We sell toys only through our own web shop and online marketplaces, where a broken or half-working kit comes straight back. We want a remote-controlled robot kit that drives about and kicks a ball, with its handset and ball, for children from eight.

1. Volume is 100,000 sets a year. Aim for a factory cost of 12 dollars a set, without cells.
2. This order covers the kicker only. Later add-on packs will turn it into two other toys. They must reuse each wheel drive as a closed unit, and need places on the body and hands to plug into.
3. Built, the robot stands at most 185 mm high and 125 mm wide, and weighs at most 400 g with cells.
4. It drives on hard floors at 0.15 m/s or more, turns on the spot, and doesn't fall over when it starts or stops.
5. It sends its ball at least 1 m over a hard floor and is ready to kick again within a second. The ball weighs at most 15 g.
6. The robot runs on 6 V from ordinary cells sold everywhere, for an hour of play. We don't ship lithium packs.
7. Its eyes light up. Its head and arms are posed by hand and stay put.
8. It survives a child's hands: 50 N leaning on the head, 0.34 N m twisting the head, 30 N sideways on a fist, and 50 N pressing on the kicking part.
9. The customer needs only a small cross-head screwdriver: no glue, no soldering. A lead in the wrong socket or a cell the wrong way round must do no harm.
10. It meets EN 71-1 and EN IEC 62115. Battery covers open only with a tool, and their screws stay with them.
11. Clear parts must arrive uncracked after a parcel drop.

The designer's answer:

**What the brief asks of the drives**

I take the robot at its 400 g limit. Starting at 0.1 g needs 0.4 kg × 0.98 m/s² = 0.39 N. Drag of a tenth of the weight adds as much again. Shared by two wheels of 26 mm radius, that is 10 mN m each. The drives can therefore be small, and the child's hands set most of the sections.

**Where three motors fit**

The cost aim points to one cheap brushed motor, size 130, used three times with moulded gears, rather than bought gearmotors or servos. From tail to shaft end it is 39 mm long.

Both wheel motors could lie end to end in the chassis, but they need 78 mm and there are 53 mm between its side walls. That layout would also bury the drives that the add-on packs must reuse. So the chest is split down the middle into two closed gearboxes, each 28 mm wide. A motor lying across one of them has only 25 mm, so it stands upright and its pinion turns a crown gear. The chassis below is left for the kick drive.

The chest outputs lie 48 mm above the wheel axle. Two equal gears could span that, but the lower one would be 49.8 mm across its tips and clear the floor by 1.1 mm. Three gears of 24 teeth, module 1, bridge it and turn output and wheel the same way.

**Wheel torque and the gears' limit**

The ratio is 30/10 × (32/12)² × 28/12 = 49.8. At 3,800 rpm the 52 mm wheel turns at 76 rpm, or 0.21 m/s. Six meshes at 92 % leave 0.83 mN m × 49.8 × 0.61 = 25 mN m, against the 10 needed.

A held wheel is these gears' worst case. The driver chops each wheel motor at 0.2 A, which gives 50 mN m at the wheel. The output gear then carries about 8.4 N on a tooth 2.3 mm wide, or roughly 21 MPa. At full stall this would be 2.6 times as much, close to what acetal stands. The gears are acetal, on 2 mm steel pins and in plain moulded bores. Ball bearings would cost money and gain nothing at 76 rpm.

**A kick needs a spring**

The motor gives 0.83 mN m × 398 rad/s = 0.33 W. Driving the plate directly, it would need 73 ms to deliver 24 mJ, and the plate's edge would crawl. A spring collects the same energy over part of a turn and lets it go at once.

The coil spring (0.6 mm wire, 6 mm across, 12 coils, about 0.69 N/mm) is squeezed to 11.7 mm when cocked and pushes about 6.4 N. After the 35° stroke it still pushes about 2.6 N. The mean of 4.5 N over 5.4 mm is 24 mJ.

A cam of 10 mm radius lifts the plate's lever and holds it for 210° of its turn. Lifting takes under 50 N mm before friction; at stall the motor gives 4.3 mN m × 31.3 × 0.78 = 105 N mm. One turn at 121 rpm takes half a second. A microswitch tells the controller to brake with the plate cocked, so the next kick comes about 0.2 s after the button is pressed. Two TPE buffers stop the plate at the end of each kick.

The cam also locks the plate against a hand above the hinge. A push of 50 N on its top edge, 13.7 mm above the hinge, puts 40 N on the lever 17 mm out, on top of the spring's 3 N. The lever tapers from about 9 mm deep at its root, and its stress peaks near 25 MPa, where ABS yields at about 40.

Below the hinge the cam is no help. A push of 50 N on the plate's lower edge, 28 mm down, lifts the lever off the cam. Alone, the lever would be pressed up against the chassis with about 80 N and could bend for good: 25 MPa × 80/43 is 47 MPa. So a rib 16 mm long stands on the plate's back, 19 mm below the hinge and 0.4 mm clear of the chassis's front when cocked. It touches when the lever's tip has risen 0.4 of the 1.2 mm above it. The rib then takes 50 N × 28/19 = 74 N. It bears 1.3 mm from the middle of the floor that backs the chassis's front wall. That bends 16 mm of a 1.5 mm wall with 96 N mm, or 16 MPa, and 32 MPa if only half the rib touches.

**Standing on two wheels and a ball**

The body leans back 14°. An 8 mm acetal ball in the tail, 42 mm behind the axle, is the third contact. It rolls every way, whereas a fixed roller would scrub in a turn on the spot. The head's crest stands about 25 mm behind the axle, so a child leaning on it presses between wheels and ball.

**Cells, leads and mistakes**

Four AAA cells give 6 V. Four AA cells side by side need 58 mm in a backpack 50 mm wide, and add about 46 g, which uses up the mass limit. Each plus contact is sunk behind lips 4.4 mm apart, which only a cell's pip passes. The supply's transistors also block reversed cells.

The main board sits in the backpack, ahead of the cells. The wheel leads have two-pole plugs, the eyes three, the cells four, and the kick motor with its switch five. Only the two wheel leads have plugs alike; swapping them mixes up the steering and harms nothing. The chest leads leave through notches at the back; the eyes' pair runs down the neck.

The handset has two rockers, a button and a slide switch on one board. It runs on two LR44 cells, 5.4 mm thick, because only 7.1 mm lies between board and back. Both battery doors have two hooks and a waisted M2 screw. Its thread can't fall back through the 1.7 mm hole.

**Joints that a child poses**

O-rings of 1.5 mm cord, squeezed to 1.25 mm, hold neck and shoulders. A lug stops the head 45° each way. Each arm is a closed box of two shells on an 11 mm tube. A sideways 30 N at the fist, 48.8 mm from the shoulder, bends that tube with 1.46 N m, about 14 MPa at the chest wall.

**Mouldings at 100,000 a year**

Injection moulding suits this volume. Shells are ABS with walls of about 1.5 mm, ribs of 1.2 mm and mostly 0.7° of draft. They part at their seams, and notches there are formed by the mould halves themselves. Only the chest covers and the battery case need slides. Ear caps and crest part through their middles, so their barbs need none. One tool makes all four side gears and one all six compound gears. Visor, handset and ball are polycarbonate, since clear polystyrene is cheaper but cracks in a dropped parcel. The cell contacts are stamped.

**Order of building**

Before packing, pinions and brass inserts are pressed home, the contacts are fitted in the battery case, the leads are soldered and the ball is glued. The customer fills and closes the kick drive, hangs plate and spring between the hinge cheeks, and adds the waist band. The chest gearboxes close round the neck and go on top. Wheel shafts enter from outside, and the gear plates trap their flanges. Then come gears, wheels, arms, backpack and tail. There are 46 tapping screws in three sizes. Wheels, arms and backpack come off again without opening a gearbox.

**Check against the brief**

The model below still lacks the handset's new cell holders (9), and can't be released until it has them.

1. Cost: not costed. The shared motor, plain bores and repeated gears serve it, but parts, tools, assembly and packing must be priced against the 12 dollars before release.
2. Add-on packs: met as provision. The wheel drives are closed units, and chest and fists have sockets; the packs themselves are still to be designed.
3. Size: met, 165 mm high and 110 mm wide. Mass: estimated at 350 g, to be weighed.
4. Speed: met, 0.21 m/s at rated load. Turning on the spot: met, since each wheel has its own motor. Stability: to be tested. I estimate that the robot tips at 0.25 g, and there is no front skid, so the controller must ramp the wheels at 0.1 g and stop before reversing. The tail clears the floor by only 1.5 mm, which rules out carpet.
5. Kick: ready again in 0.5 s, met. The ball is about 12 g, met. The distance is to be tested.
6. Supply: met, 6 V. Running time: about 0.44 A with all motors at rated load suggests over an hour; to be tested.
7. Eyes: met. Holding a pose: to be tested.
8. Handling: to be tested. The shoulder tube has margin, and so have the kick lever when the plate's top edge is pushed and the chassis wall when its lower edge is. The arm's cup overlaps its tube by only 7.3 mm, so 30 N at the fist puts about 200 N on its edges. Under 0.34 N m the neck's stop takes 52 N on about 2 mm², or 27 MPa.
9. Screwdriver only: met. Safe mistakes: met for the robot's cells; to be tested for the leads, since a narrow plug might be pushed into a wider socket; missed in the handset, whose clips could short a reversed button cell. They must give way to insulated holders in which a reversed cell closes no circuit; whether these fit the 7.1 mm behind the board has to be worked out, and they may cost more.
10. Battery covers: met, since each is hooked in and opens only when its cross-head screw is undone. Captive battery screws: met. The standards: to be tested. The controller's program is still to be written, and must cut the kick motor after 1.5 s if the plate is blocked.
11. Parcel drop: to be tested.

design.py (build123d, millimetres) builds the pieces and their assembly, and ends with product, the parts list, where each made piece names the folder of its shop programs. Its other words: bodies: what moves as one, the first standing still; joins: how the copies of a body hold; joints: a tree, each at 0 in the pose drawn; stops: copies that meet at the end of a range; couples: gears, screws, belts and cables; followers: pushed along until they touch; rolls: how it runs on the floor; springs: their two ends; cables: drawn only; order: each copy with the way it comes from, and how far; show: about six seconds of the product at work; set: formed after fitting; along: threaded on before the wire is fixed; beside: lies by the product; yearly: how many are made in a year; spec: the ratings, loads, sizes and flows of such a product; drives: what moves each axis. Part 1 of 4:

FILE: design.py
"""Remote-controlled robot kit, built as the ball kicker, with its handset and ball."""
import math
from bisect import bisect
from functools import cache
from itertools import accumulate

from build123d import *


# Outlines are corners (x, y) or (x, y, radius), anticlockwise.
# Side pieces are drawn on the robot's left: x to the rear, y up the leaning body, z outward from the middle; the wheel axle is x = y = 0.

# ---- Mouldings and fasteners
WALL = 1.5
RIB = 1.2
DRAFT = 0.7
SHUT_DRAFT = 4                  # on the sides of notches, where the halves of the mould shut on each other
CORNER, ROOT = WALL / 2, 0.5    # radii of the inside corners between walls, and at the roots of ribs and bosses
PLAY = 0.1                      # a side, in moulded running fits
BARB = 0.6                      # snap catches
LAP, LAP_W, SPIGOT = 1.6, 4, 1  # tongues and screw bosses that reach into the other shell and line it up
PEG_D, PEG_L, PEG_TIGHT = 2.6, 2.8, 0.08        # assembly pegs
CRUSH, CRUSH_W = 0.1, 0.45      # ribs that grip in a press fit: how far each is too tight, and its root
SCREW_D, SCREW_PILOT, SCREW_CLEAR, SCREW_WELL = 2.2, 1.75, 2.5, 4.7      # ST2.2 tapping screws
SCREW_SHORT, SCREW_LONG = 6.5, 9.5
BOSS_D = 4.4
HUB_SCREW_D, HUB_SCREW_L, HUB_SCREW_PILOT, HUB_SCREW_WASHER = 2.3, 6, 1.8, 7    # washer-head tapping screw
CAPTIVE_D, CAPTIVE_L, CAPTIVE_THREAD, CAPTIVE_WAIST = 2, 6, 2.5, 1.4             # the battery doors' M2 screws
CAPTIVE_HOLE = 1.7              # in the door: the thread is driven through it once, and can't fall back out
GATE_NICK, GATE_NICK_W = 0.5, 3.4               # beside each battery door: room for its gate's stub
INSERT_D, INSERT_L, INSERT_BOSS = 3, 3, 5.6     # M2 brass inserts
DOOR_GAP, HOOKS_X, HOOK_W, HOOK_L, HOOK_T = 0.15, (-8, 8), 5, 1.5, 1             # battery doors
PIN_D, PIN_SEAT, PIN_BORE, PIN_BOSS = 2, 2.04, 2.15, 4.1        # ISO 2338 gear pins
GEAR_PIN_L, CROWN_PIN_L, LONG_PIN_L, PIN_END = 10, 14, 20, 0.2
RING_CORD, RING_SEAT = 1.5, 1.25        # friction O-rings
LEAD_D, LEAD_BEND = 0.8, 2.6    # AWG 28 stranded wire

# ---- Stance
LEAN = 14                       # the body leans back about the wheel axle
HEAD_TURN, HEAD_RANGE = 17, 45
RIGHT_ARM_DROP = 15
WHEEL_TURN = {1: 106, -1: 17}

# ---- Motor, size 130
MOTOR_D, MOTOR_FLATS, MOTOR_L = 20.4, 15.4, 25.1
MOTOR_BOSS_D, MOTOR_BOSS_H, MOTOR_TAIL = 6.15, 1.6, 2.1
MOTOR_SHAFT_D, MOTOR_SHAFT_L = 2, 11.8
MOTOR_SCREWS, MOTOR_TAGS = 12.4, [(7.6, 1.7), (-7.6, -1.7)]
MOTOR_RPM, MOTOR_RATED, MOTOR_STALL = 3800, 0.00083, 0.0043     # at 6 V; N m
MOTOR_LIMITED = 0.00165         # N m at 0.2 A, where the wheels' driver chops the current
MESH_EFFICIENCY = 0.92

# ---- Gears
FINE, COARSE = 0.5, 1           # modules
PRESSURE_ANGLE, SHIFT, ADDENDUM, BACKLASH, ROOT_FILLET = 20, 0.25, 0.9, 0.22, 0.3       # the last four in modules
PINION_TEETH, CROWN_TEETH, SMALL_TEETH, LARGE_TEETH, OUTPUT_TEETH, CRANK_TEETH, SIDE_TEETH = 10, 30, 12, 32, 28, 44, 24
PINION_L, PINION_BORE = 5, 1.94                 # pressed over the shaft's knurl
CROWN_RIM, CROWN_TIP, CROWN_ROOT = (7.35, 8.3), 2.25, 3.25      # radii of the teeth; heights over the motor's axis
CROWN_DISC, CROWN_TOP = 1.5, 10.7
LARGE_W, SMALL_W = 1.8, 3
JOURNAL_D, FLANGE_D, HEX_AF = 7, 9, 5
GATE_LUG, GATE_LUG_W = 7.2, 1.8     # behind the side gear's web: the gate lies at this radius, outside the gear plate's bosses
GATE_FLAT = 0.6                 # on the wheel shaft's flange: the gate's stub stays inside the rim
AXLE_FLANGE_T = 1.2             # trapped between chassis and gear plate
SIDE_GEAR_Z, SIDE_HUB_Z, SIDE_WEB_Z = (32.5, 37.2), (32.3, 35.1), 35.7
SIDE_RIM_D, SIDE_HUB_D, SIDE_WELL_D = 19, 11, 8.6


def toward(start, distance, angle):
    return start[0] + distance * math.cos(math.radians(angle)), start[1] + distance * math.sin(math.radians(angle))


def bearing(start, end):
    return math.degrees(math.atan2(end[1] - start[1], end[0] - start[0]))


def between(a, from_a, b, from_b, side):
    """Where a gear stands that meshes with the gears at a and b."""
    span = math.dist(a, b)
    return toward(a, from_a, bearing(a, b) + side * math.degrees(math.acos((from_a ** 2 + span ** 2 - from_b ** 2) / (2 * from_a * span))))


def centres(module, *teeth):
    return module * sum(teeth) / 2


# ---- Chest gearboxes
SIDE = 28                       # outer face of chest and chassis
ROOF = SIDE - WALL
CHEST_FRONT, CHEST_BACK, CHEST_BOTTOM, CHEST_TOP = -20, 20, 35.5, 91.5
CHEST_SEAM, CHEST_STRIP, CHEST_BEVEL = 6.3, 3.8, 23
CHEST = [(CHEST_FRONT, 41.5), (-13, CHEST_BOTTOM), (18, CHEST_BOTTOM), (CHEST_BACK, 37.5), (CHEST_BACK, 90), (18.5, CHEST_TOP), (-19, CHEST_TOP), (CHEST_FRONT, 90.5),
         (CHEST_FRONT, 74.5), (CHEST_FRONT, 72), (CHEST_FRONT, 53.5), (CHEST_FRONT, 51)]
CHEST_FACE = [(-16, 43.8), (-11.7, 39), (17, 39), (18, 40), (18, 88.3), (17, 89.3), (-14.8, 89.3), (-17, 87), (-17, 74.5), (-15, 72), (-15, 53.5), (-16, 51)]
CHEST_TONGUE = [(48, CHEST_SEAM), (50.3, CHEST_STRIP), (82.3, CHEST_STRIP), (84.5, CHEST_SEAM)]      # (y, z)
CHEST_TAB, CHEST_TAB_Z = [(-14.3, 33.4), (-9.5, 33.4), (-9.5, 36.5), (-14.3, 37.5)], 10
CHEST_SOCKETS, CHEST_SOCKET_D, CHEST_SOCKET_Z = [(-11, 83.6), (12.6, 85)], 4.4, 22      # take pegs in the other two forms
CHEST_RECESS, CHEST_RECESS_Z = (4.4, 13.5, 66.8, 71.3), 26.4
OUTPUT = (2, 48)
CROWN = (-8, 47.5)
FIRST = toward(CROWN, centres(FINE, SMALL_TEETH, LARGE_TEETH), 60)
SECOND = between(FIRST, centres(FINE, SMALL_TEETH, LARGE_TEETH), OUTPUT, centres(FINE, SMALL_TEETH, OUTPUT_TEETH), 1)
DRIVE_MOTOR_Y, DRIVE_MOTOR_Z, DRIVE_PINION_GAP = 62.3, 9.7, 3.5
FIRST_Z, SECOND_Z, OUTPUT_Z = 17.9, 20.7, (23.3, 25.6)
CHEST_PINS = {CROWN: (9.2, CROWN_PIN_L), FIRST: (15.6, GEAR_PIN_L), SECOND: (16.8, GEAR_PIN_L), OUTPUT: (6.2, LONG_PIN_L)}       # inner end and length
CHEST_SCREWS, CHEST_SCREW_Z = [(-14.8, 58.3), (14.8, 80), (14.8, 40.7)], 16
PACK_SCREWS_Y, PACK_BLOCK = (50, 71), 12.5
LEAD_NOTCH_Y, LEAD_NOTCH_W = 61, 4
CHEST_PEGS, CHEST_PEG_L = [(-16.4, 85), (7, 81), (-13.5, 43)], 2.2          # hold the two gearboxes together
SHOULDER, SHOULDER_D = (3, 84.3), 11
SHOULDER_BORE, SHOULDER_PIN_D, SHOULDER_RIBS_Y = 7.8, 5, (72.6, 84.3)

# ---- Chassis, waist and gear plates
CHASSIS_TOP = 28
CHASSIS = [(-17.6, -4.5, 1), (-12, -10, 1), (12, -10, 2), (19.8, -2, 2), (19.8, CHASSIS_TOP, 1), (-12.5, CHASSIS_TOP, 0.5), (-13.5, 25.7, 0.5), (-21, 25.7, 0.5), (-18.4, 16, 1)]
HOOD, HOOD_Z = [(-22, -7.5, 2), (-12, -7.5, 1), (-12, 19.5, 1), (-31, 19.5, 6.5), (-31, 4.9, 3)], {1: 20, -1: 9.5}      # longer on the left, over the crank gear
LOW_HOOD, LOW_HOOD_Z = [(-21.4, -6.8, 2), (-12.4, -6.8, 1), (-12.4, 14.9, 1), (-29.3, 14.9, 4.3), (-29.3, 4.4, 3)], 19.6
SHELF = [(-28.6, 6.8, 1), (-13, 6.8, 1), (-13, 14.4, 1), (-28.6, 14.4, 4)]
AXLE_BEARING_Z, AXLE_SEAT = 21.5, SIDE + AXLE_FLANGE_T + 2 * PLAY
LUG, LUG_Z = [(-23.6, 15, 0.5), (-13, 15, 0.5), (-13, 27.7, 4), (-24.8, 27.7, 0.6)], 6
LUG_SLOT, LUG_SLOT_Z = (-26, -22, 19.6, 25.6), 1.5
CHASSIS_RIBS, CHASSIS_RIB_Z = [(-15.6, -12.6, -12, -8), (-10.8, -8, -11.6, -9.2)], 24
CHASSIS_PANEL, CHASSIS_PANEL_DEPTH = [(-16.6, 15, 0.6), (-9.6, 21.4, 1), (-10.6, 24, 0.6), (-18.4, 24, 0.6)], 0.5
CHASSIS_NOTCH_Y, CHASSIS_NOTCH_Z = 25, 3.3      # the kick drive's lead
CHASSIS_TONGUES = [(CHASSIS, 1, 0.4), (CHASSIS, 3, 0.15), (CHASSIS, 4, 0.43)]       # outline, wall and how far along it
IDLER = between((0, 0), centres(COARSE, SIDE_TEETH, SIDE_TEETH) + 0.05, OUTPUT, centres(COARSE, SIDE_TEETH, SIDE_TEETH) + 0.05, 1)
IDLER_STUB_D = 5.6
GUARD_D, GUARD_Z = 26.8, 32.1
GEAR_PLATE = [(-10, -8, 3), (7, -8, 5), (9, 38, 2), (-3.6, 38, 2), (-3.6, 7, 3), (-10, 0, 3)]
PLATE_SCREWS_CHEST = [toward(OUTPUT, 9.8, a) for a in (-38, 218)]
PLATE_SCREWS_CHASSIS = [(3.8, 12.4), (-7, -5)]
WAIST = [(-8, -21.3, 30), (8, -21.3, 30), (22, -17.6, 20), (27.9, -12.2, 7), (27.9, 19.8, 1), (-27.9, 19.8, 1), (-27.9, -12.2, 7), (-22, -17.6, 20)]
BUCKLE_W, BUCKLE_FRONT = 7, -22.2
WAIST_NOTCH = [(-11.4, CHASSIS_TOP), (-4.6, CHASSIS_TOP), (-5, 30.6, 0.6), (-10.4, 30.6, 0.6)]
WAIST_RIB = (2, 3)                              # from side to side
WAIST_PEGS = [(0, -2), (0, 13)]                 # in the seam of the chassis

# ---- Kick drive
KICK_MOTOR, KICK_MOTOR_Z, KICK_PINION_GAP = (7.5, 17), 3, 6.6
CRANK = (-15.2, 6.3)
KICK_FIRST = toward(KICK_MOTOR, centres(FINE, PINION_TEETH, LARGE_TEETH), -79)
KICK_SECOND = between(KICK_FIRST, centres(FINE, SMALL_TEETH, LARGE_TEETH), CRANK, centres(FINE, SMALL_TEETH, CRANK_TEETH), -1)
KICK_FIRST_Z, KICK_SECOND_Z, CRANK_Z = 13.3, 10.8, (5.9, 8.3)
KICK_PINS = {KICK_FIRST: (5.9, GEAR_PIN_L), KICK_SECOND: (4.2, GEAR_PIN_L), CRANK: (-7.4, LONG_PIN_L)}
CRANK_HUB_D, CRANK_HUB_Z = 4, -3
CAM_R, CAM_WALL, CAM_END = 10, 2, -2.4
CAM_DWELL, CAM_PARKED = 210, 60                 # degrees for which it holds the plate cocked, and how far into them it comes to rest
PARK_SWITCH, PARK_TURN = (0, 1.5), -120         # the cam's tail lets it go early in the dwell, and the motor brakes
MICRO_CASE, MICRO_T, MICRO_HOLES, MICRO_HOLE_D = (-6.4, 6.4, -1.5, 5), 5.8, [(-3.25, 0), (3.25, 0)], 2      # D2F microswitch
MICRO_HINGE, MICRO_LEVER, MICRO_LIFT, MICRO_TRAVEL = (-5.4, 5.3), (10.8, 3.2, 0.3), 12.5, 12.5
MICRO_TAGS, MICRO_TAG_END = (-5.08, 0, 5.08), -5                # common, open and closed at rest
BRIDGE = [(4, -7.2, 2.5), (11, -7.2, 2.5), (17.6, 4, 3), (17.6, 25, 3), (-9.5, 25, 3), (-9.5, 19, 2), (-3.9, 12, 2), (-3.9, -3.4, 2)]
BRIDGE_T, CHASSIS_SCREWS = 2, [(8.2, -4.1), (-6.5, 22)]
KICK_SWING = 35
LEVER_UNDER, LEVER_L, LEVER_W = 3.72, 18, 3
LEVER_ROOT, LEVER_DRAFT, GUSSET_W = 2.8, 0.55, 1.8
LEVER_BACK = [(5.4, LEVER_ROOT), (0.5, -14), (-1.4, -LEVER_L)]      # (y, z) on the plate; sloped at the tip to clear the hood
GUSSET = [(-11.8, 0.4), (-5.1, -5.7), (-3.6, -9)]                   # under the lever; it runs out short of the window's sill
SPRING_WIRE, SPRING_D, SPRING_COILS, SPRING_FREE = 0.6, 6, 12, 21
SPRING_X, SPRING_DROP, SPRING_SEAT, SPRING_GUIDE = -23, 9, (-18.9, 3), 5.5
SPRING_BALL = 3                                 # radius of the seat on the plate, on which the end coil rocks
BUFFERS, BUFFER_D, BUFFER_L, BUFFER_CUP = [(-6, 7.4), (6, 7.4)], 4.4, 6.6, 2.5      # Shore 80 A, on the plate's back; they end the kick on the hood
BUFFER_BORE, BUFFER_GIVE = 4, 13                # the cup that grips each; degrees left for them to squeeze

# ---- Kick plate: x across, y up its face, z out of it, about the hinge
HINGE, HINGE_D, HINGE_END = (-37, 7.3), 4, 33.5
PLATE_TUCK = 22
PLATE = [(-20, -30.2), (20, -30.2), (27.7, -19.7), (27.7, 6.4, 1), (20.4, 13.7, 1), (-20.4, 13.7, 1), (-27.7, 6.4, 1), (-27.7, -19.7)]
PLATE_FACE, PLATE_BACK, PLATE_CREASE, PLATE_LIP, PLATE_LIP_L = 1.9, -2.6, -19.7, 32, 9.4
PLATE_EDGE = 0.5
PLATE_PAD = [(-19, -3.7), (19, -3.7), (19, 3.5), (15, 8), (-15, 8), (-19, 3.5)]
PLATE_PANEL = [(13.7, -19.9), (26.4, -19.9), (26.4, -7.6), (13.7, -7.6)]
PLATE_BLOCK, PLATE_BLOCK_Z = (-11.2, 11.2, -12, 5.6), 3.8
PLATE_BAR, PLATE_BAR_Z = (-18.6, 18.6, -18, -11), 4.4
PLATE_DOTS, PLATE_NICK = [(x, -14.5) for x in (-14, 0, 14)], (-2, 2, 7, 9.4)
PLATE_FLUTES, PLATE_FLUTE_PITCH = 10, 4.3
PLATE_STOP, PLATE_STOP_Z = (-8, 8, -19.7, -18.5), -3            # meets the hood's front when the lower edge is pushed, before the lever meets its roof
CHEEK = [(-42.4, 3.2, 4), (-32, 2, 10), (-24, -2.6, 4), (-19.4, -5.4, 0.5), (-19.4, 13.4, 0.5), (-28.5, 17.2, 1.5), (-43, 11.8, 4.4)]
CHEEK_Z, CHEEK_CAP_D, CHEEK_CAP_Z = 38, 5.6, 40
CHEEK_EAR, CHEEK_EAR_T, CHEEK_PEGS = (-22.4, -11.3, -2.2, 10), 3.8, [(-13.8, 0.4), (-24.2, 10.4)]

# ---- Wheels
WHEEL_D, RIM_D, WHEEL_Z, WHEEL_FACE = 52, 49.6, (38.7, 51), 51.8
WHEEL_MID = 45
WELL_D, WELL_FLOOR, TUBE_D, WHEEL_HUB_END = 24.6, 42.6, 15, 46.2
WHEEL_RING_D, WHEEL_MARK = 34, (13.4, 19.2, 4)
TREADS, ZIGZAG, ZIGZAG_Z, ZIGZAG_W = 6, 5.5, (42.2, 47.8), 1.3
CLIP_Y, CLIP_W, CLIP_BARB, CLIP_Z = 5.5, 1.5, 0.4, (40.2, 44.8)

# ---- Arms: x to the rear, y up, about the shoulder; z outward from the seam. Each bulge is (outline at the seam, outline at its crown).
ARM_SEAM, ARM_INNER, ARM_WALL = 44.6, 12, 1.3
ARM_CUP, ARM_CUP_FLOOR = 8.5, 2                 # the socket that turns on the shoulder's stub
SHOULDER_SEAT = ARM_SEAM - ARM_INNER + ARM_CUP
SHOULDER_END = SHOULDER_SEAT + ARM_CUP_FLOOR + 0.05
FOREARM_Y = -33.6
SHOULDER_BULGE = ([(-8.2, -9.6, 1), (8.2, -9.6, 1), (10.2, -1, 14), (9, 9.6, 7.5), (-9, 9.6, 7.5), (-10.2, -1, 14)],
                  [(-3.6, -9.2, 0.5), (3.6, -9.2, 0.5), (4, -6, 4), (3.2, -2, 2), (-3.2, -2, 2), (-4, -6, 4)])
SHOULDER_INSIDE = [(-6, -9, 0.5), (6, -9, 0.5), (7.8, -1, 12), (7, 7.8, 5.5), (-7, 7.8, 5.5), (-7.8, -1, 12)]
UPPER_ARM_BULGE = ([(-6.2, -29, 1), (6.2, -29, 1), (8, -16, 50), (6.8, -5, 1), (-6.8, -5, 1), (-8, -16, 50)],
                   [(-3.2, -27.5, 0.6), (3.2, -27.5, 0.6), (4.2, -16, 50), (3.6, -6, 0.6), (-3.6, -6, 0.6), (-4.2, -16, 50)])
FOREARM_BULGE = ([(-24.5, -43, 0.6), (-10, -43.4, 60), (4.6, -40.6, 3), (4.6, -26.2, 3), (-10, -23.8, 60), (-24.5, -23.4, 0.6)],
                 [(-24, -35.6, 0.4), (-10, -35.9, 60), (0, -35.6, 1), (0, -31.6, 1), (-10, -31.3, 60), (-24, -31.6, 0.4)])
WRIST_BULGE = ([(-31, -40, 1), (-28, -41.8, 3), (-21, -41.8, 0.6), (-21, -24.8, 0.6), (-28, -24.8, 3), (-31, -26.6, 1)],
               [(-30, -35.4, 0.4), (-28, -35.6, 3), (-22, -35.6, 0.4), (-22, -31.6, 0.4), (-28, -31.6, 3), (-30, -31.8, 0.4)])
CUFF_BULGE = ([(-25.6, -43.7, 0.5), (-23.2, -43.7, 0.5), (-23.2, -22.9, 0.5), (-25.6, -22.9, 0.5)],
              [(-25.3, -35.9, 0.3), (-23.5, -35.9, 0.3), (-23.5, -31.3, 0.3), (-25.3, -31.3, 0.3)])
FIST = [(-40, -41.8, 1.5), (-33, -42.8, 8), (-28.6, -41, 1), (-28.6, -26.4, 1), (-33, -24.6, 8), (-40.2, -26.6, 0.8), (-42, -33.6, 26)]
THUMB = [(-37, -26.5, 0.4), (-25.4, -26.5, 0.4), (-25.4, -24.4, 1), (-31, -22, 9), (-37, -23, 1)]
#              outer half, inner half
SHOULDER_H, UPPER_ARM_H, FOREARM_H, CUFF_H, WRIST_H, FIST_H, THUMB_H = (9.4, ARM_INNER), (6.4, 7.1), (8.2, 7), (8.7, 7.1), (7.6, 6.2), (7.8, 4.2), (3.8, 2.6)
STRAP_W, STRAP_RISE = 4.4, 0.5
LADDER = [-12.4 - 2.1 * k for k in range(6)]
SHIELD = ([(-27.6, FOREARM_Y, 1), (-24.5, -40, 4), (-12, -40.8, 20), (-1.5, -38, 1), (-1.5, -27.6, 1), (-12, -26.8, 20), (-24.5, -27.6, 4)],
          [(-27, FOREARM_Y, 0.2), (-26, -34, 0.2), (-12, -34.2, 20), (-3, -34, 0.2), (-3, -33.2, 0.2), (-12, -33, 20), (-26, -33.2, 0.2)])
KNUCKLE = ([(-38, FOREARM_Y, 2), (-35, -39.6, 4), (-27, -39.6, 1), (-27, -27.6, 1), (-35, -27.6, 4)],
           [(-36.8, FOREARM_Y, 0.3), (-36, -34.6, 0.3), (-28, -34.6, 0.3), (-28, -32.6, 0.3), (-36, -32.6, 0.3)])
ELBOW = ([(-1, -39.6, 0.5), (3.6, -39, 1), (7.4, FOREARM_Y, 1.2), (3.6, -27, 1), (-1, -26, 0.5)],
         [(-0.5, -37, 0.3), (1.5, -36.6, 0.5), (5, FOREARM_Y, 0.6), (1.5, -29.6, 0.5), (-0.5, -29, 0.3)])
SHOULDER_PEGS, FOREARM_PEGS = [(0, 6.4), (-5, -6.4), (5, -6.4)], [(-2.4, FOREARM_Y), (-20, FOREARM_Y)]      # make a closed box of the two shells
FIST_SOCKET, FIST_SOCKET_D = (-33.5, -35.5), 4

# ---- Head: x to its left, y up, z forward, about its middle
HEAD_AT = (0, 25, 138.4)
HEAD, HEAD_REAR = (27.4, 20.4, 21.8), 19.6      # half width, half height and depth of the face; depth of the back
HEAD_FULLNESS = (3.2, 3)                        # how square it is from the front and from the side
VISOR_W, VISOR_H, VISOR_Y, VISOR_FULLNESS = 23.8, 10.9, 1, 2.8
VISOR_SUNK, VISOR_SEAT = 0.5, 10
EYE_X, EYE_D, EYE_CUP_Z, LENS_D, LENS_TOP = 13.9, 13.8, 12.4, 11.4, 16.2
HEAD_SCREWS, HEAD_WELL_Z = [(s * x, y) for s in (-1, 1) for x, y in ((10.6, -12.6), (8.5, 14.2))], 6.9
EYE_BOARD, BOARD_T = (38, 12), 1
EYE_BOARD_Z, EYE_SCREWS = 1.9, [(-5, VISOR_Y), (5, VISOR_Y)]
EAR_Y, EAR_D, EAR_X, EAR_CAP_D, EAR_CAP_X, EAR_STUB = -4.8, 19.4, (28.4, 31.8), 14, 33.4, 5
FIN = [(-1.5, 8.8), (-8.8, -2), (-12.4, 4.6), (-15.4, 16.2), (-14, 16.6)]   # (forward, up) about the ear
CROWN_PLATE = [(-9.6, -15, 2), (9.6, -15, 2), (9.6, 1, 3), (12, 6, 3), (11.8, 14.6, 2), (-11.8, 14.6, 2), (-12, 6, 3), (-9.6, 1, 3)]     # (x, forward)
CROWN_T, CROWN_PAD, CROWN_PAD_Y = 2, (-5.8, 5.8, -9.6, 6), 23.1
CREST, CREST_W = [(-9.2, CROWN_PAD_Y), (4, CROWN_PAD_Y), (3.5, 26.6, 0.5), (-3, 26.6, 6), (-9.2, 23.8)], 4.3       # (forward, up)
CREST_STEP, CREST_STEP_W = [(-7.4, CROWN_PAD_Y), (3, CROWN_PAD_Y), (2.7, 24.9, 0.4), (-5.4, 24.9, 1.5)], 5.3
NECK_D, NECK_COLLAR_D, NECK_LUG, NECK_SEAT = 8, 11, 7.2, (-20.5, -17.7)
NECK_PLATE, NECK_W = [(-8, CHEST_TOP), (11, CHEST_TOP), (11, 94.2), (7.8, 95.1), (-4, 92.6), (-8, 92.6)], 12
NECK_FOOT, NECK_FOOT_W = [(4.7, 86.6), (10.3, 86.6), (10.3, 88.6), (8.7, 88.6), (8.7, 92), (6.3, 92), (6.3, 88.6), (4.7, 88.6)], 4.4

# ---- Backpack: x to the robot's right, y up the body, z to the rear
PACK_W, PACK_BOTTOM, PACK_TOP, PACK_SEAM, PACK_BACK = 25, 22, 93, 28, 43.3
PACK = [(-PACK_W, PACK_BOTTOM, 2), (PACK_W, PACK_BOTTOM, 2), (PACK_W, PACK_TOP, 2), (-PACK_W, PACK_TOP, 2)]
PACK_BEVEL, PACK_REAR = 39.5, [(-24.4, 27, 2), (24.4, 27, 2), (24.4, 90, 2), (-24.4, 90, 2)]
PACK_CHAMFER = 3
PACK_PANEL, PACK_PANEL_DEPTH = [(31, 31, 0.6), (83, 31, 9), (83, 46), (31, 46)], 0.45       # (y, z)
LABEL_Z, LABEL_Y, LABEL_W = 36.6, (33, 66), 5.4
CELL_D, CELL_L, CELLS_X, CELL_Y, CELL_Z = 10.3, 44.3, (-16.5, -5.5, 5.5, 16.5), 57.5, 36.4      # IEC LR03 (AAA)
BAY_W, BAY_L, BAY_FLOOR, BAY_WALL, CASE_ROOF, LID_Z = 22.2, 25, 31.1, 1.5, 39.8, 41.8        # BAY_L reaches to the contacts
CASE_SCREWS = [(x, y) for x in (-19.5, 19.5) for y in (26.8, 88.2)]
CASE_ROOM = 0.3                 # round each of the four spigots, whose distance scatters by 0.18 between the mouldings
LID_SCREW, LID_HINGE = (0, 86.8), 29
STRIP_T, STRIP_BEND, CONTACT_W, CONTACT_H, LINK_H = 0.3, 0.3, 7.6, 10.3, 1.8        # cell contacts
DIMPLE_D, DIMPLE_H, TAB_W, TAB_L = 2.8, 0.9, 2.4, 2.4
PLUS_GAP, MINUS_GAP, PLUS_SUNK = 4.4, 6.2, 0.5      # only a cell's pip (3.8 x 0.8) reaches between the lips at a plus contact
CELL_SPRING_WIRE, CELL_SPRING_D, CELL_SPRING_COILS, CELL_SPRING_FREE = 0.5, 5.5, 4, 7.5     # 2.4 N on a cell of 43.5, 3.7 N on one of 44.5
CELL_SPRING_L = 2 * BAY_L - CELL_L - DIMPLE_H
MAIN_BOARD, MAIN_BOARD_Z = [(-22, 32, 1), (22, 32, 1), (22, 84, 1), (15.5, 84, 1), (15.5, 91, 1), (-15.5, 91, 1), (-15.5, 84, 1), (-22, 84, 1)], 23.6
LEAD_SLOT = (-7.5, 7.5, LEAD_NOTCH_Y - 2.2, LEAD_NOTCH_Y + 2.2)
POWER_SWITCH, EYE_NOTCH_X = (-7, 89), 9.5
SOCKETS = {"left": (-17.6, LEAD_NOTCH_Y, 90), "right": (17.6, LEAD_NOTCH_Y, -90)}       # JST GH, two poles
EYE_SOCKET, EYE_POLES = (EYE_NOTCH_X, 82, 180), 3                           # JST GH, the middle pole empty, so that no other lead fits
KICK_SOCKET, KICK_POLES = (0, 37, 0), 5                                     # JST GH, the motor on the outer poles and the park switch inside them
CELL_SOCKET, CELL_POLES = (0.6, 79, 180), 4                                 # JST GH, two poles to each side of the supply
SWITCH_BODY, SWITCH_LEVER, SWITCH_TRAVEL = (8.6, 4.5, 4.4), (2, 4, 1.5), 2
SWITCH_PINS, SWITCH_LEGS = (-2, 0, 2), (-4.1, 4.1)
TAIL = ([(38.6, -15.6, 3), (53, -12, 2.5), (51, 6, 20), (47.4, 18.6, 1.5), (44, PACK_BOTTOM - 0.1, 1.5), (20.4, PACK_BOTTOM - 0.1, 1), (20.4, 17, 2), (30.4, 6, 12)],
        [(40.2, -13.2, 1.5), (50.4, -10.6, 1.5), (48.4, 6, 18), (45.2, 17.8, 0.8), (42.4, 20.6, 0.8), (23, 20.6, 0.6), (23, 17.8, 1), (32.8, 6.4, 14)])
TAIL_W, TAIL_FULLNESS, TAIL_GROOVE_Y, TAIL_SCREWS = 11, 3.2, -3, [(42.4, 2), (38, 13.6)]
TAIL_LUG_Z, TAIL_LUG = (PACK_SEAM, 38), [(-5, 18.6), (5, 18.6), (5, 20.2), (2.5, 20.2), (2.5, 22.6), (-2.5, 22.6), (-2.5, 20.2), (-5, 20.2)]
ROLLER_D, ROLLER_PLAY, ROLLER_X = 8, 0.15, 46   # a ball, which rolls every way
ROLLER = (ROLLER_X, (ROLLER_D / 2 - WHEEL_D / 2 + ROLLER_X * math.sin(math.radians(LEAN))) / math.cos(math.radians(LEAN)))

# ---- Handset: x right, y up, z out of its face, from the board's top
HANDSET = [(-43.5, -23, 3), (-22, -24.6, 3), (-14.5, -18.2, 2), (14.5, -18.2, 2), (22, -24.6, 3), (43.5, -23, 3), (48.4, -17, 4), (40.4, 22.6, 4),
           (17, 23.6, 4), (14, 24.8, 4), (-14, 24.8, 4), (-17, 23.6, 4), (-40.4, 22.6, 4), (-48.4, -17, 4)]
HANDSET_FACE, HANDSET_SEAM, HANDSET_BACK, HANDSET_BEVEL = 7.2, -1, -9.6, 2.4
HANDSET_BOARD = [(-31, -15, 1), (36, -15, 1), (36, 19.5, 1), (-34.5, 19.5, 1), (-34.5, -7.5, 1), (-31, -7.5, 1)]
HANDSET_SCREWS, BOARD_PEGS = [(-21, -11), (32, -7), (-9.6, 16.4), (9.6, 16.4)], [(-12, -11), (12, -11)]
HANDSET_WELL_FLOOR = 1
HANDSET_PILOT = 1.95            # for ST2.2 in polycarbonate
HANDSET_LAPS, HANDSET_LAP_W = [(0, 0.48), (4, 0.52), (7, 0.35), (11, 0.65)], 7      # wall, and how far along it
HANDSET_RIBS = [(6, 0.5, 4), (9, 0.5, 3), (12, 0.5, 4)]                     # and how deep
HANDSET_BROW = (15, 21.2, 24, 6.1)              # half width, and the facet's run in y down to z
ROCKERS = {"drive": (-24, 6, 90), "steer": (23.5, 7, 0)}
ROCKER_L, ROCKER_W, ROCKER_TOP, ROCKER_AXIS, ROCKER_PIN_D = 24.4, 15, 9.2, 1.9, 3.6
KEY_SPAN, KEY_BODY, KEY_H, KEY_TRAVEL = 7, 3.5, 4.3, 0.25                   # 6 x 6 tactile switches
KEY_GAP = 0.15                  # over each switch at rest
ROCKER_TILT = round(math.degrees(math.asin((KEY_GAP + KEY_TRAVEL) / KEY_SPAN)), 1)
BUTTON_FOOT = KEY_H + KEY_GAP
BUTTON, BUTTON_D = (0, 6), 7.4
SLIDER, SLIDER_WINDOW = (0, -8.7), (11.6, 6.6)
SLIDER_FLANGE, SLIDER_PLAY = 1, 0.3             # over the switch and under the roof
SLIDER_SEAT = SWITCH_BODY[1] + SLIDER_PLAY
COIN_D, COIN_H, COINS = 11.6, 5.4, [(-11.3, 1.8), (11.3, 1.8)]              # IEC LR44
COIN_BAY, COIN_WALL, COIN_WALL_END, COIN_LEDGE = (-19.5, 19.5, -8.6, 12.2, 4), 1.8, -3, 0.6
DOOR_SCREW, DOOR_EAR, DOOR_SUNK = (0, 16.4), 3.3, 1.6
BALL_D, BALL_WALL, BALL_LIP = 38, 2.6, 2                                    # wall and lip
BALL_SEAM_W, BALL_SEAM_DEPTH = 0.7, 0.2


# ---------------------------------------------------------------- Sketches and features
CUT = Mode.SUBTRACT
UPRIGHT = Plane((0, 0, 0), (1, 0, 0), (0, 1, 0))        # z along the piece's y


def rect(x0, x1, y0, y1, r=0):
    return [(x0, y0, r), (x1, y0, r), (x1, y1, r), (x0, y1, r)]


def hexagon(across_flats):
    return [toward((0, 0), across_flats / math.sqrt(3), 60 * k) for k in range(6)]


def inset(corners, by):
    """The outline moved inward."""
    points = [Vector(c[:2]) for c in corners]
    way = math.copysign(1, sum(a.cross(b).Z for a, b in zip(points, points[1:] + points[:1])))
    moved = []
    for k, corner in enumerate(corners):
        a, b = (points[k] - points[k - 1]).normalized(), (points[(k + 1) % len(points)] - points[k]).normalized()
        p = points[k] + Vector(-a.Y - b.Y, a.X + b.X) * (way * by / (1 + a.dot(b)))
        r = corner[2] if len(corner) > 2 else 0
        moved.append((p.X, p.Y, r and max(r - math.copysign(1, way * a.cross(b).Z) * by, 0.2)))
    return moved


def sketch(corners, z=0, at=Plane.XY):
    """The outline as a face, with its corners rounded."""
    points, ends = [Vector(*c[:2], z) for c in corners], []
    for k, (corner, p) in enumerate(zip(corners, points)):
        a, b = points[k - 1] - p, points[(k + 1) % len(points)] - p
        if len(corner) < 3 or not corner[2]:
            ends.append([p])
            continue
        half = math.radians(a.get_angle(b)) / 2
        run = min(corner[2] / math.tan(half), 0.48 * a.length, 0.48 * b.length)
        a, b = a.normalized(), b.normalized()
        ends.append([p + a * run, p + (a + b).normalized() * (run * (1 - math.sin(half)) / math.cos(half)), p + b * run])
    edges = []
    for here, after in zip(ends, ends[1:] + ends[:1]):
        if len(here) > 1:
            edges.append(Edge.make_three_point_arc(*here))
        edges.append(Edge.make_line(here[-1], after[0]))
    return at.location * Face(Wire(edges))


def slope(z0, z1, draft=DRAFT):
    return abs(z1 - z0) * math.tan(math.radians(draft))


def blend(lower, z0, upper, z1, mode=Mode.ADD, at=Plane.XY):
    return loft([sketch(lower, z0, at), sketch(upper, z1, at)], ruled=True, mode=mode)


def pad(corners, z0, z1, draft=DRAFT, mode=Mode.ADD, at=Plane.XY):
    """An extrusion that narrows from z0 to z1."""
    if not draft:
        return extrude(sketch(corners, z0, at), z1 - z0, dir=at.z_dir, mode=mode)
    return blend(corners, z0, inset(corners, slope(z0, z1, draft)), z1, mode, at)


def rib(corners, root, tip, mode=Mode.ADD, at=Plane.XY, draft=DRAFT):
    """An extrusion that has its outline at the tip and widens to the root."""
    return blend(inset(corners, -slope(root, tip, draft)), root, corners, tip, mode, at)


def softened(corners, radius):
    """The outline with no corner sharper than this."""
    return [(x, y, max([radius, *r])) for x, y, *r in corners]


def cut_rounded(room, floor, radius=CORNER):
    """Cuts a room from a shell, with the corners round its floor rounded."""
    add(room.fillet(radius, room.edges().filter_by_position(Axis.Z, floor - 0.01, floor + 0.01).filter_by(Plane.XY)), mode=CUT)


def pocket(corners, mouth, floor, draft=DRAFT, radius=CORNER):
    """A room that narrows to its floor, with all its corners rounded."""
    cut_rounded(pad(softened(corners, radius + slope(mouth, floor, draft) + 0.1), mouth, floor, draft, Mode.PRIVATE), floor, radius)


def round_roots(shell, floor):
    """Rounds the roots of the ribs and bosses that stand free on a shell's floor."""
    fillet([edge for face in shell.faces().filter_by_position(Axis.Z, floor - 0.01, floor + 0.01) for wire in face.inner_wires() for edge in wire.edges()], ROOT)


def rod(point, d, root, tip, draft=0, at=Plane.XY):
    """A round bar that is d across at its tip."""
    base = at.location * Pos(*point, root) * Rot(180 * (tip < root), 0, 0)
    return base * (Solid.make_cone(d / 2 + slope(root, tip, draft), d / 2, abs(tip - root)) if draft else Solid.make_cylinder(d / 2, abs(tip - root)))


def bosses(points, d, root, tip, draft=DRAFT, at=Plane.XY):
    add([rod(p, d, root, tip, draft, at) for p in points])


def holes(points, d, mouth, floor, draft=0, at=Plane.XY):
    add([rod(p, d, mouth, floor, draft, at) for p in points], mode=CUT)


def lead_in(points, d, mouth, way, size=0.3, at=Plane.XY):
    """A chamfer on the mouth of holes that run the given way along z."""
    holes(points, d - 0.2, mouth - 0.1 * way, mouth + (size + 0.1) * way, 45, at)


def pilots(points, mouth, floor, d=SCREW_PILOT, at=Plane.XY):
    """Tapered holes for tapping screws, with a lead-in."""
    holes(points, d - 2 * slope(mouth, floor, 0.6), mouth, floor, 0.6, at)
    lead_in(points, d, mouth, math.copysign(1, floor - mouth), at=at)


def pin_boss(point, root, tip, floor, outside=None):
    """A boss with a seat for a gear pin; a tall one is cored from the outside face."""
    way = math.copysign(1, floor - tip)
    bosses([point], PIN_BOSS, root, tip)
    holes([point], PIN_SEAT, tip, floor)
    lead_in([point], PIN_SEAT, tip, way)
    if outside is not None:
        holes([point], 2, outside, floor + way * WALL, DRAFT)


def crush_rib(at, root, tip):
    """A ridge along z that stands CRUSH past the mating face x = 0, and runs out toward its tip."""
    section = [(-0.15, -CRUSH_W / 2), (CRUSH, -0.05), (CRUSH, 0.05), (-0.15, CRUSH_W / 2)]
    run_out = tip - math.copysign(0.5, tip - root)
    pad(section, root, run_out, 0, at=at)
    blend(section, run_out, [(min(x, -0.08), y) for x, y in section], tip, at=at)


def ribbed_pegs(points, hole_d, root, tip):
    """Tight pegs with six ribs that crush."""
    radius, neck = (hole_d + PEG_TIGHT) / 2, tip - math.copysign(0.4, tip - root)
    with BuildPart(mode=Mode.PRIVATE) as peg:
        turned([(0, root), (radius, root), (radius, neck), (radius - 0.3, tip), (0, tip)])
        for k in range(6):
            crush_rib(Plane(Rot(0, 0, 60 * k) * Pos(hole_d / 2, 0, 0)), root, neck)
    add([Pos(*point) * peg.part for point in points])


def spigots(points, d, root, tip):
    """Round ends with a lead-in, which enter a hole in the next piece."""
    neck = tip - math.copysign(0.3, tip - root)
    for point in points:
        turned([(0, root), (d / 2, root), (d / 2, neck), (d / 2 - 0.3, tip), (0, tip)], point)


def on_wall(outline, wall, along, thick=WALL):
    """A plane on the inside of one wall of a shell: x along it, y inward."""
    a, b = (corner[:2] for corner in (inset(outline, thick) * 2)[wall:wall + 2])
    return Plane(Pos(*toward(a, along * math.dist(a, b), bearing(a, b))) * Rot(0, 0, bearing(a, b)))


def tongue(wall, root, seam, width=LAP_W, depth=RIB):
    """A rib on a wall that reaches past the seam and laps inside the other shell."""
    half, tip = width / 2, seam + math.copysign(LAP, seam - root)
    lap = blend(rect(-half, half, 0.05, depth), seam, rect(0.05 - half, half - 0.05, 0.3, depth - 0.03), tip, Mode.PRIVATE, wall)
    return rib(rect(-half, half, -0.1, depth), root, seam, Mode.PRIVATE, wall) + lap


def lever_pocket(mouth, floor):
    """Grips a slide switch's lever with a rib on each side."""
    x, _, y = (size / 2 for size in SWITCH_LEVER)
    pad(rect(-x - 0.02, x + 0.02, -y - 0.02, y + 0.02), mouth, floor, 0, CUT)
    for k, face in enumerate((x, y, x, y)):
        crush_rib(Plane(Rot(0, 0, 90 * k) * Pos(-face, 0, 0)), floor, mouth)


def turned(profile, point=(0, 0), mode=Mode.ADD, at=Plane.XY):
    """A (radius, z) outline revolved about z."""
    base = Plane(at.location * Pos(*point))
    return revolve(sketch(profile, at=Plane(base.origin, base.x_dir, -base.y_dir)), Axis(base.origin, base.z_dir), mode=mode)


def cushion(seam, crown, height, fullness=2.4, wall=0, mode=Mode.ADD):
    """A bulge that rises from one outline at z = 0 and rolls over into another; with wall, the room inside it."""
    way, faces = math.copysign(1, height), []
    seam, crown = inset(seam, wall), inset(crown, wall)
    for angle in (0, 10, 24, 38, 52, 66, 80):
        rise = (math.sin(math.radians(angle)) / math.sin(math.radians(80))) ** (2 / fullness) if angle > 24 else angle / 24 * 0.413 ** (2 / fullness)
        roll = 1 - (1 - (rise * math.sin(math.radians(80)) ** (2 / fullness)) ** fullness) ** (1 / fullness)
        roll = 0.15 * rise + 0.85 * roll / (1 - math.cos(math.radians(80)) ** (2 / fullness))
        corners = [tuple(u + (v - u) * roll for u, v in zip(a, b)) for a, b in zip(seam, crown)]
        faces.append(sketch(corners, rise * (height - way * wall)))
    return loft(faces, mode=mode)


def squircle(width, height, fullness, steps=24):
    """Points at even steps round the upper half of a full oval."""
    fine = [Vector(width * math.copysign(abs(math.cos(t)) ** (2 / fullness), math.cos(t)), height * abs(math.sin(t)) ** (2 / fullness) * (0 < k < 400))
            for k in range(401) for t in [k * math.pi / 400]]
    run = [0, *accumulate((b - a).length for a, b in zip(fine, fine[1:]))]
    spots = [(bisect(run, s := run[-1] * k / steps) - 1, s) for k in range(1, steps)]
    return [fine[0], *(fine[i] + (fine[i + 1] - fine[i]) * ((s - run[i]) / (run[i + 1] - run[i])) for i, s in spots), fine[-1]]


@cache
def skull(grow=0.0, side=0, past=0.0):
    """The head's rounded body, grown or shrunk; side gives the half before or behind the seam, which may reach past it."""
    width, height, depth = HEAD[0] + grow, HEAD[1] + grow, {1: HEAD[2] + grow, -1: HEAD_REAR + grow}
    wires = []
    for row in squircle(width, width, HEAD_FULLNESS[0], 26)[2:-2]:
        scale, edges = row.Y / width, []
        for way in (side,) if side else (1, -1):
            points = squircle(height * scale, depth[way] * scale + past, HEAD_FULLNESS[1], 12)
            lean = math.tan(math.radians(1.5)) / scale ** 2
            step = (points[1] - points[0]).length
            points = [Vector(row.X, p.X * (1 - lean * p.Y / height / scale), way * (p.Y - past)) for p in points]
            edges.append(Edge.make_spline(points, [Vector(0, -lean, way * end).normalized() * step for end in (1, -1)], parameters=list(range(13)), scale=False))
        wires.append(Wire(edges + [Edge.make_line(points[-1], points[0])] * bool(side)))
    return Solid.make_loft(wires)


def visor_prism(grow, z0, z1, draft=1):
    """The visor's oval, narrowing toward the front."""
    wires = []
    for z in (z0, z1):
        more = grow - (z - VISOR_SEAT) * math.tan(math.radians(draft))
        half = squircle(VISOR_W + more, VISOR_H + more, VISOR_FULLNESS, 14)
        step = (half[1] - half[0]).length
        wires.append(Wire([Edge.make_spline([Vector(s * p.X, VISOR_Y + s * p.Y, z) for p in half], [Vector(0, s * step * end, 0) for end in (1, -1)], parameters=list(range(15)), scale=False)
                           for s in (1, -1)]))
    return Solid.make_loft(wires, ruled=True)


def involute(angle):
    return math.tan(angle) - angle


def half_tooth(module, teeth, shift, radius):
    """Half the angle that a tooth takes up at this radius."""
    pressure = math.radians(PRESSURE_ANGLE)
    base = module * teeth / 2 * math.cos(pressure)
    return (math.pi / 2 + 2 * shift * math.tan(pressure) - BACKLASH / 2) / teeth + involute(pressure) - involute(math.acos(min(base / radius, 1)))

def teeth_sketch(module, teeth, shift, z):
    """An involute spur gear with rounded roots and a tooth on +x."""
    pitch, blend_r = module * teeth / 2, ROOT_FILLET * module
    tip, root = pitch + module * (ADDENDUM + shift), pitch - module * (1.25 - shift)
    start = max(pitch * math.cos(math.radians(PRESSURE_ANGLE)), root + blend_r + 0.1 * module)
    foot, sag = half_tooth(module, teeth, shift, root + blend_r), blend_r * (1 - math.sqrt(0.5))
    flank = [(root, foot + blend_r / root), (root + sag, foot + sag / root), (root + blend_r, foot),
             *((r, half_tooth(module, teeth, shift, r)) for r in (start, (start + tip) / 2, tip))]
    edges = []
    for k in range(teeth):
        rise, fall, following = ([Vector(*toward((0, 0), r, 360 * n / teeth + s * math.degrees(a)), z) for r, a in flank] for n, s in ((k, -1), (k, 1), (k + 1, -1)))
        for run, after in ((rise, fall[-1]), (fall[::-1], following[0])):
            edges += [Edge.make_three_point_arc(*run[:3]), Edge.make_line(*run[2:4]), Edge.make_three_point_arc(*run[3:]), Edge.make_line(run[-1], after)]
    return Face(Wire(edges))


def gear(module, teeth, shift, z0, z1):
    extrude(teeth_sketch(module, teeth, shift, z0), z1 - z0, dir=(0, 0, 1))


def mirrored(piece):
    with BuildPart() as other:
        add(piece)
        mirror(about=Plane.XY, mode=Mode.REPLACE)
    return other.part


ORIGIN = [(0, 0)]


# ---------------------------------------------------------------- Gears
def make_motor_pinion():
    with BuildPart() as pinion:
        gear(FINE, PINION_TEETH, SHIFT, 0, PINION_L)
        holes(ORIGIN, PINION_BORE, 0, PINION_L)
        lead_in(ORIGIN, PINION_BORE, 0, 1)
    return pinion.part


def crown_tooth(radius):
    """The rack tooth that rolls with the motor pinion at this radius of the crown gear."""
    rolling = radius * PINION_TEETH / CROWN_TEETH
    flank = math.tan(math.acos(FINE * PINION_TEETH / 2 * math.cos(math.radians(PRESSURE_ANGLE)) / rolling))
    half = rolling * (math.pi / PINION_TEETH - half_tooth(FINE, PINION_TEETH, SHIFT, rolling)) - BACKLASH * FINE / 2
    tip, root = (half + (z - rolling) * flank for z in (CROWN_TIP, CROWN_ROOT + 0.05))
    return sketch([(-tip, CROWN_TIP), (tip, CROWN_TIP), (root, CROWN_ROOT + 0.05), (-root, CROWN_ROOT + 0.05)], radius, Plane.YZ)


def make_crown_gear():
    """z = 0 is the motor's axis."""
    with BuildPart() as crown:
        turned([(0, CROWN_TIP), (PIN_BOSS / 2, CROWN_TIP), (PIN_BOSS / 2, CROWN_ROOT), (CROWN_RIM[1] + 0.15, CROWN_ROOT), (CROWN_RIM[1] + 0.15, CROWN_ROOT + CROWN_DISC), (0, CROWN_ROOT + CROWN_DISC)])
        tooth = loft([crown_tooth(r) for r in CROWN_RIM], ruled=True, mode=Mode.PRIVATE)
        with PolarLocations(0, CROWN_TEETH):
            add(tooth)
        gear(FINE, SMALL_TEETH, SHIFT, CROWN_ROOT + CROWN_DISC, CROWN_TOP)
        holes(ORIGIN, PIN_BORE, CROWN_TIP, CROWN_TOP)
        lead_in(ORIGIN, PIN_BORE, CROWN_TIP, 1)
    return crown.part


def make_compound_gear():
    with BuildPart() as compound:
        gear(FINE, LARGE_TEETH, -SHIFT, 0, LARGE_W)
        gear(FINE, SMALL_TEETH, SHIFT, LARGE_W, LARGE_W + SMALL_W)
        holes(ORIGIN, PIN_BORE, 0, LARGE_W + SMALL_W)
        lead_in(ORIGIN, PIN_BORE, 0, 1)
    return compound.part


def drive_end(flange, bearing_end, end):
    """Flange, journal and hexagon, with a pilot for the hub screw."""
    shoulder = SIDE_HUB_Z[0]
    turned([(0, flange), (FLANGE_D / 2, flange), (FLANGE_D / 2, bearing_end - PLAY), (JOURNAL_D / 2, bearing_end - PLAY), (JOURNAL_D / 2 - slope(bearing_end, shoulder, 0.5), shoulder - 0.3),
            (JOURNAL_D / 2 - 0.4, shoulder), (0, shoulder)])
    pad(hexagon(HEX_AF), shoulder, end, 0.5)
    pilots(ORIGIN, end, end - HUB_SCREW_L - 1, HUB_SCREW_PILOT)


def make_output_gear():
    with BuildPart() as output:
        gear(FINE, OUTPUT_TEETH, -SHIFT, *OUTPUT_Z)
        drive_end(OUTPUT_Z[1], ROOF, SIDE_HUB_Z[1])
        holes(ORIGIN, PIN_BORE, OUTPUT_Z[0], ROOF)
        lead_in(ORIGIN, PIN_BORE, OUTPUT_Z[0], 1)
    return output.part


def make_wheel_shaft():
    """Goes in from outside; the chassis takes the push of the wheel and its screw on the flange."""
    radius, flange = JOURNAL_D / 2, SIDE + PLAY
    with BuildPart() as shaft:
        drive_end(flange, AXLE_SEAT, WHEEL_HUB_END)
        pad(rect(FLANGE_D / 2 - GATE_FLAT, FLANGE_D, -radius, radius), AXLE_SEAT, flange, DRAFT, CUT)
        turned([(0, AXLE_BEARING_Z), (radius - 0.4, AXLE_BEARING_Z), (radius, AXLE_BEARING_Z + 0.4), (radius + slope(AXLE_BEARING_Z, flange), flange), (0, flange)])
        holes(ORIGIN, 3.6, AXLE_BEARING_Z, SIDE_HUB_Z[0] - 2, DRAFT)
    return shaft.part


def coarse_gear():
    """Toothed rim, dished web and hub, with a well for the screw's head."""
    gear(COARSE, SIDE_TEETH, 0, *SIDE_GEAR_Z)
    holes(ORIGIN, SIDE_RIM_D, SIDE_GEAR_Z[0], SIDE_WEB_Z, 2)
    bosses(ORIGIN, SIDE_HUB_D, SIDE_WEB_Z, SIDE_HUB_Z[0])
    holes(ORIGIN, SIDE_WELL_D, SIDE_GEAR_Z[1], SIDE_HUB_Z[1], 2)


def make_side_gear():
    with BuildPart() as side:
        coarse_gear()
        half = GATE_LUG_W / 2
        rib([(-half, SIDE_HUB_D / 2 - 0.5), (half, SIDE_HUB_D / 2 - 0.5), (half, GATE_LUG + half, 0.7), (-half, GATE_LUG + half, 0.7)], SIDE_WEB_Z, SIDE_HUB_Z[0])
        pad(hexagon(HEX_AF + 0.06), *SIDE_HUB_Z, 0, CUT)
    return side.part


def make_idler_gear():
    with BuildPart() as idler:
        coarse_gear()
        holes(ORIGIN, IDLER_STUB_D + 2 * PLAY, *SIDE_HUB_Z)
        lead_in(ORIGIN, IDLER_STUB_D + 2 * PLAY, SIDE_HUB_Z[0], 1)
    return idler.part


def make_crank_gear():
    """The cam's nose lies on +x, and its dwell trails it."""
    with BuildPart() as crank:
        gear(FINE, CRANK_TEETH, -SHIFT, *CRANK_Z)
        bosses(ORIGIN, CRANK_HUB_D, CRANK_Z[0], CRANK_HUB_Z)
        with BuildSketch(Plane.XY.offset(CRANK_Z[0])):
            SlotArc(Edge.make_circle(CAM_R - CAM_WALL / 2, Plane.XY, 0, CAM_DWELL), CAM_WALL + 2 * slope(CRANK_Z[0], CAM_END))
        extrude(amount=CAM_END - CRANK_Z[0], taper=DRAFT)
        holes(ORIGIN, PIN_BORE, CRANK_Z[1], CRANK_HUB_Z)
        lead_in(ORIGIN, PIN_BORE, CRANK_Z[1], -1)
    return crank.part


# ---------------------------------------------------------------- Chest gearboxes
def chest_outline(z):
    return inset(CHEST, slope(CHEST_SEAM, z))


@cache
def make_left_chest_shell():
    motor_flat, knee = DRIVE_MOTOR_Z + MOTOR_FLATS / 2, CHEST_BEVEL - 0.6
    with BuildPart() as shell:
        pad(CHEST, CHEST_SEAM, CHEST_BEVEL)
        blend(chest_outline(CHEST_BEVEL), CHEST_BEVEL, CHEST_FACE, SIDE)
        pad(inset(CHEST, WALL), CHEST_SEAM, motor_flat, mode=CUT)
        pad(CHEST_TONGUE, CHEST_FRONT, CHEST_FRONT + WALL, 0, at=Plane.YZ)
        pad(CHEST_TAB, CHEST_SEAM, CHEST_TAB_Z)
        within = blend(inset(CHEST, 0.8), CHEST_BEVEL - 1, inset(CHEST_FACE, 0.3), ROOF + 0.6, Mode.PRIVATE) + pad(inset(CHEST, 0.8), CHEST_SEAM, CHEST_BEVEL - 1, 0, Mode.PRIVATE)
        # Shoulder: a tube through the wall, tied to the front, the back and the top by ribs, which also press on the motor
        x, y = SHOULDER
        end, radius = SHOULDER_SEAT - RING_SEAT, SHOULDER_D / 2
        webs = [*(rect(CHEST_FRONT, CHEST_BACK, level - RIB / 2, level + RIB / 2) for level in SHOULDER_RIBS_Y), rect(x - RIB / 2, x + RIB / 2, SHOULDER_RIBS_Y[0], y), rect(x - 3, x + 3, y, CHEST_TOP)]
        frame = rod(SHOULDER, SHOULDER_D, SIDE, motor_flat, DRAFT) + [rib(web, SIDE, motor_flat, Mode.PRIVATE) for web in webs]
        room = (pad(inset(chest_outline(motor_flat), WALL), motor_flat, knee, mode=Mode.PRIVATE)
                + blend(inset(chest_outline(knee), WALL), knee, inset(CHEST_FACE, 0.7), ROOF, Mode.PRIVATE))
        for bay in (room - frame).solids():     # rounded along the roof and along the ribs
            corners = bay.edges().filter_by_position(Axis.Z, motor_flat + 0.01, SIDE)
            add(bay.fillet(ROOT, corners.filter_by(lambda edge: edge.center().Z > ROOF - 0.01 or frame.distance_to(edge.center()) < 0.01)), mode=CUT)
        turned([(0, ROOF + 0.2), (radius + slope(ROOF, end, 0.5), ROOF + 0.2), (radius, end - 0.4), (radius - 0.4, end), (0, end)], SHOULDER)
        spigots([SHOULDER], SHOULDER_PIN_D, end, SHOULDER_END)
        holes([SHOULDER], SHOULDER_BORE, motor_flat, end - WALL, 0.5)
        bosses([SHOULDER], BOSS_D, end - WALL, SHOULDER_END - HUB_SCREW_L)
        pilots([SHOULDER], SHOULDER_END, SHOULDER_END - HUB_SCREW_L, HUB_SCREW_PILOT)
        # Sockets and recess for the other forms
        bosses(CHEST_SOCKETS, CHEST_SOCKET_D + 2.2, ROOF + 0.5, CHEST_SOCKET_Z - RIB)
        rib(inset(rect(*CHEST_RECESS), -RIB), ROOF + 0.5, CHEST_RECESS_Z - RIB)
        pad(rect(*CHEST_RECESS), SIDE, CHEST_RECESS_Z, 3, CUT)
        # Gear pins and output bearing
        for point, gear_top in ((CROWN, DRIVE_MOTOR_Z + CROWN_TOP), (FIRST, FIRST_Z + LARGE_W + SMALL_W), (SECOND, SECOND_Z + LARGE_W + SMALL_W)):
            pin_boss(point, ROOF + 0.5, gear_top + PLAY, sum(CHEST_PINS[point]) + PIN_END)
        round_roots(shell, ROOF)
        holes([OUTPUT], JOURNAL_D + 2 * PLAY, ROOF, SIDE)
        # Screws
        add([rod(p, BOSS_D, SIDE, CHEST_SCREW_Z, DRAFT) & within for p in CHEST_SCREWS])
        holes(CHEST_SOCKETS, CHEST_SOCKET_D - 0.1, SIDE, CHEST_SOCKET_Z, DRAFT)
        pilots(CHEST_SCREWS, CHEST_SCREW_Z, ROOF - 1.4)
        bosses(PLATE_SCREWS_CHEST, BOSS_D, ROOF + 0.5, SIDE - 5)
        pilots(PLATE_SCREWS_CHEST, SIDE, SIDE - 5)
    return shell.part


def wells(points, outside, seat, floor=RIB, spigot=0, room=PLAY):
    """Sunk wells from the outside face to a seat, for screws; with spigot, the other shell's boss enters so far, with this room."""
    way = math.copysign(1, seat - outside)
    bosses(points, SCREW_WELL + 2, outside + way * 0.6, seat, 0.6)
    holes(points, SCREW_WELL, outside - way * 0.1, seat - way * (floor + spigot), 0.6)
    holes(points, SCREW_CLEAR, seat - way * (floor + spigot), seat)
    if spigot:
        holes(points, BOSS_D + room, seat, seat - way * spigot)


PACK_SCREW_PLANE = Plane((0, 0, 0), (0, 1, 0), (1, 0, 0))


def neck_pocket():
    return rib(inset(NECK_FOOT, -0.05), -0.1, NECK_FOOT_W + 0.05, Mode.PRIVATE)


def pack_pilots(reach=CHEST_BACK + 1):
    return [rod((y, CHEST_STRIP), SCREW_PILOT, reach, PACK_BLOCK + 1, at=PACK_SCREW_PLANE) for y in PACK_SCREWS_Y]
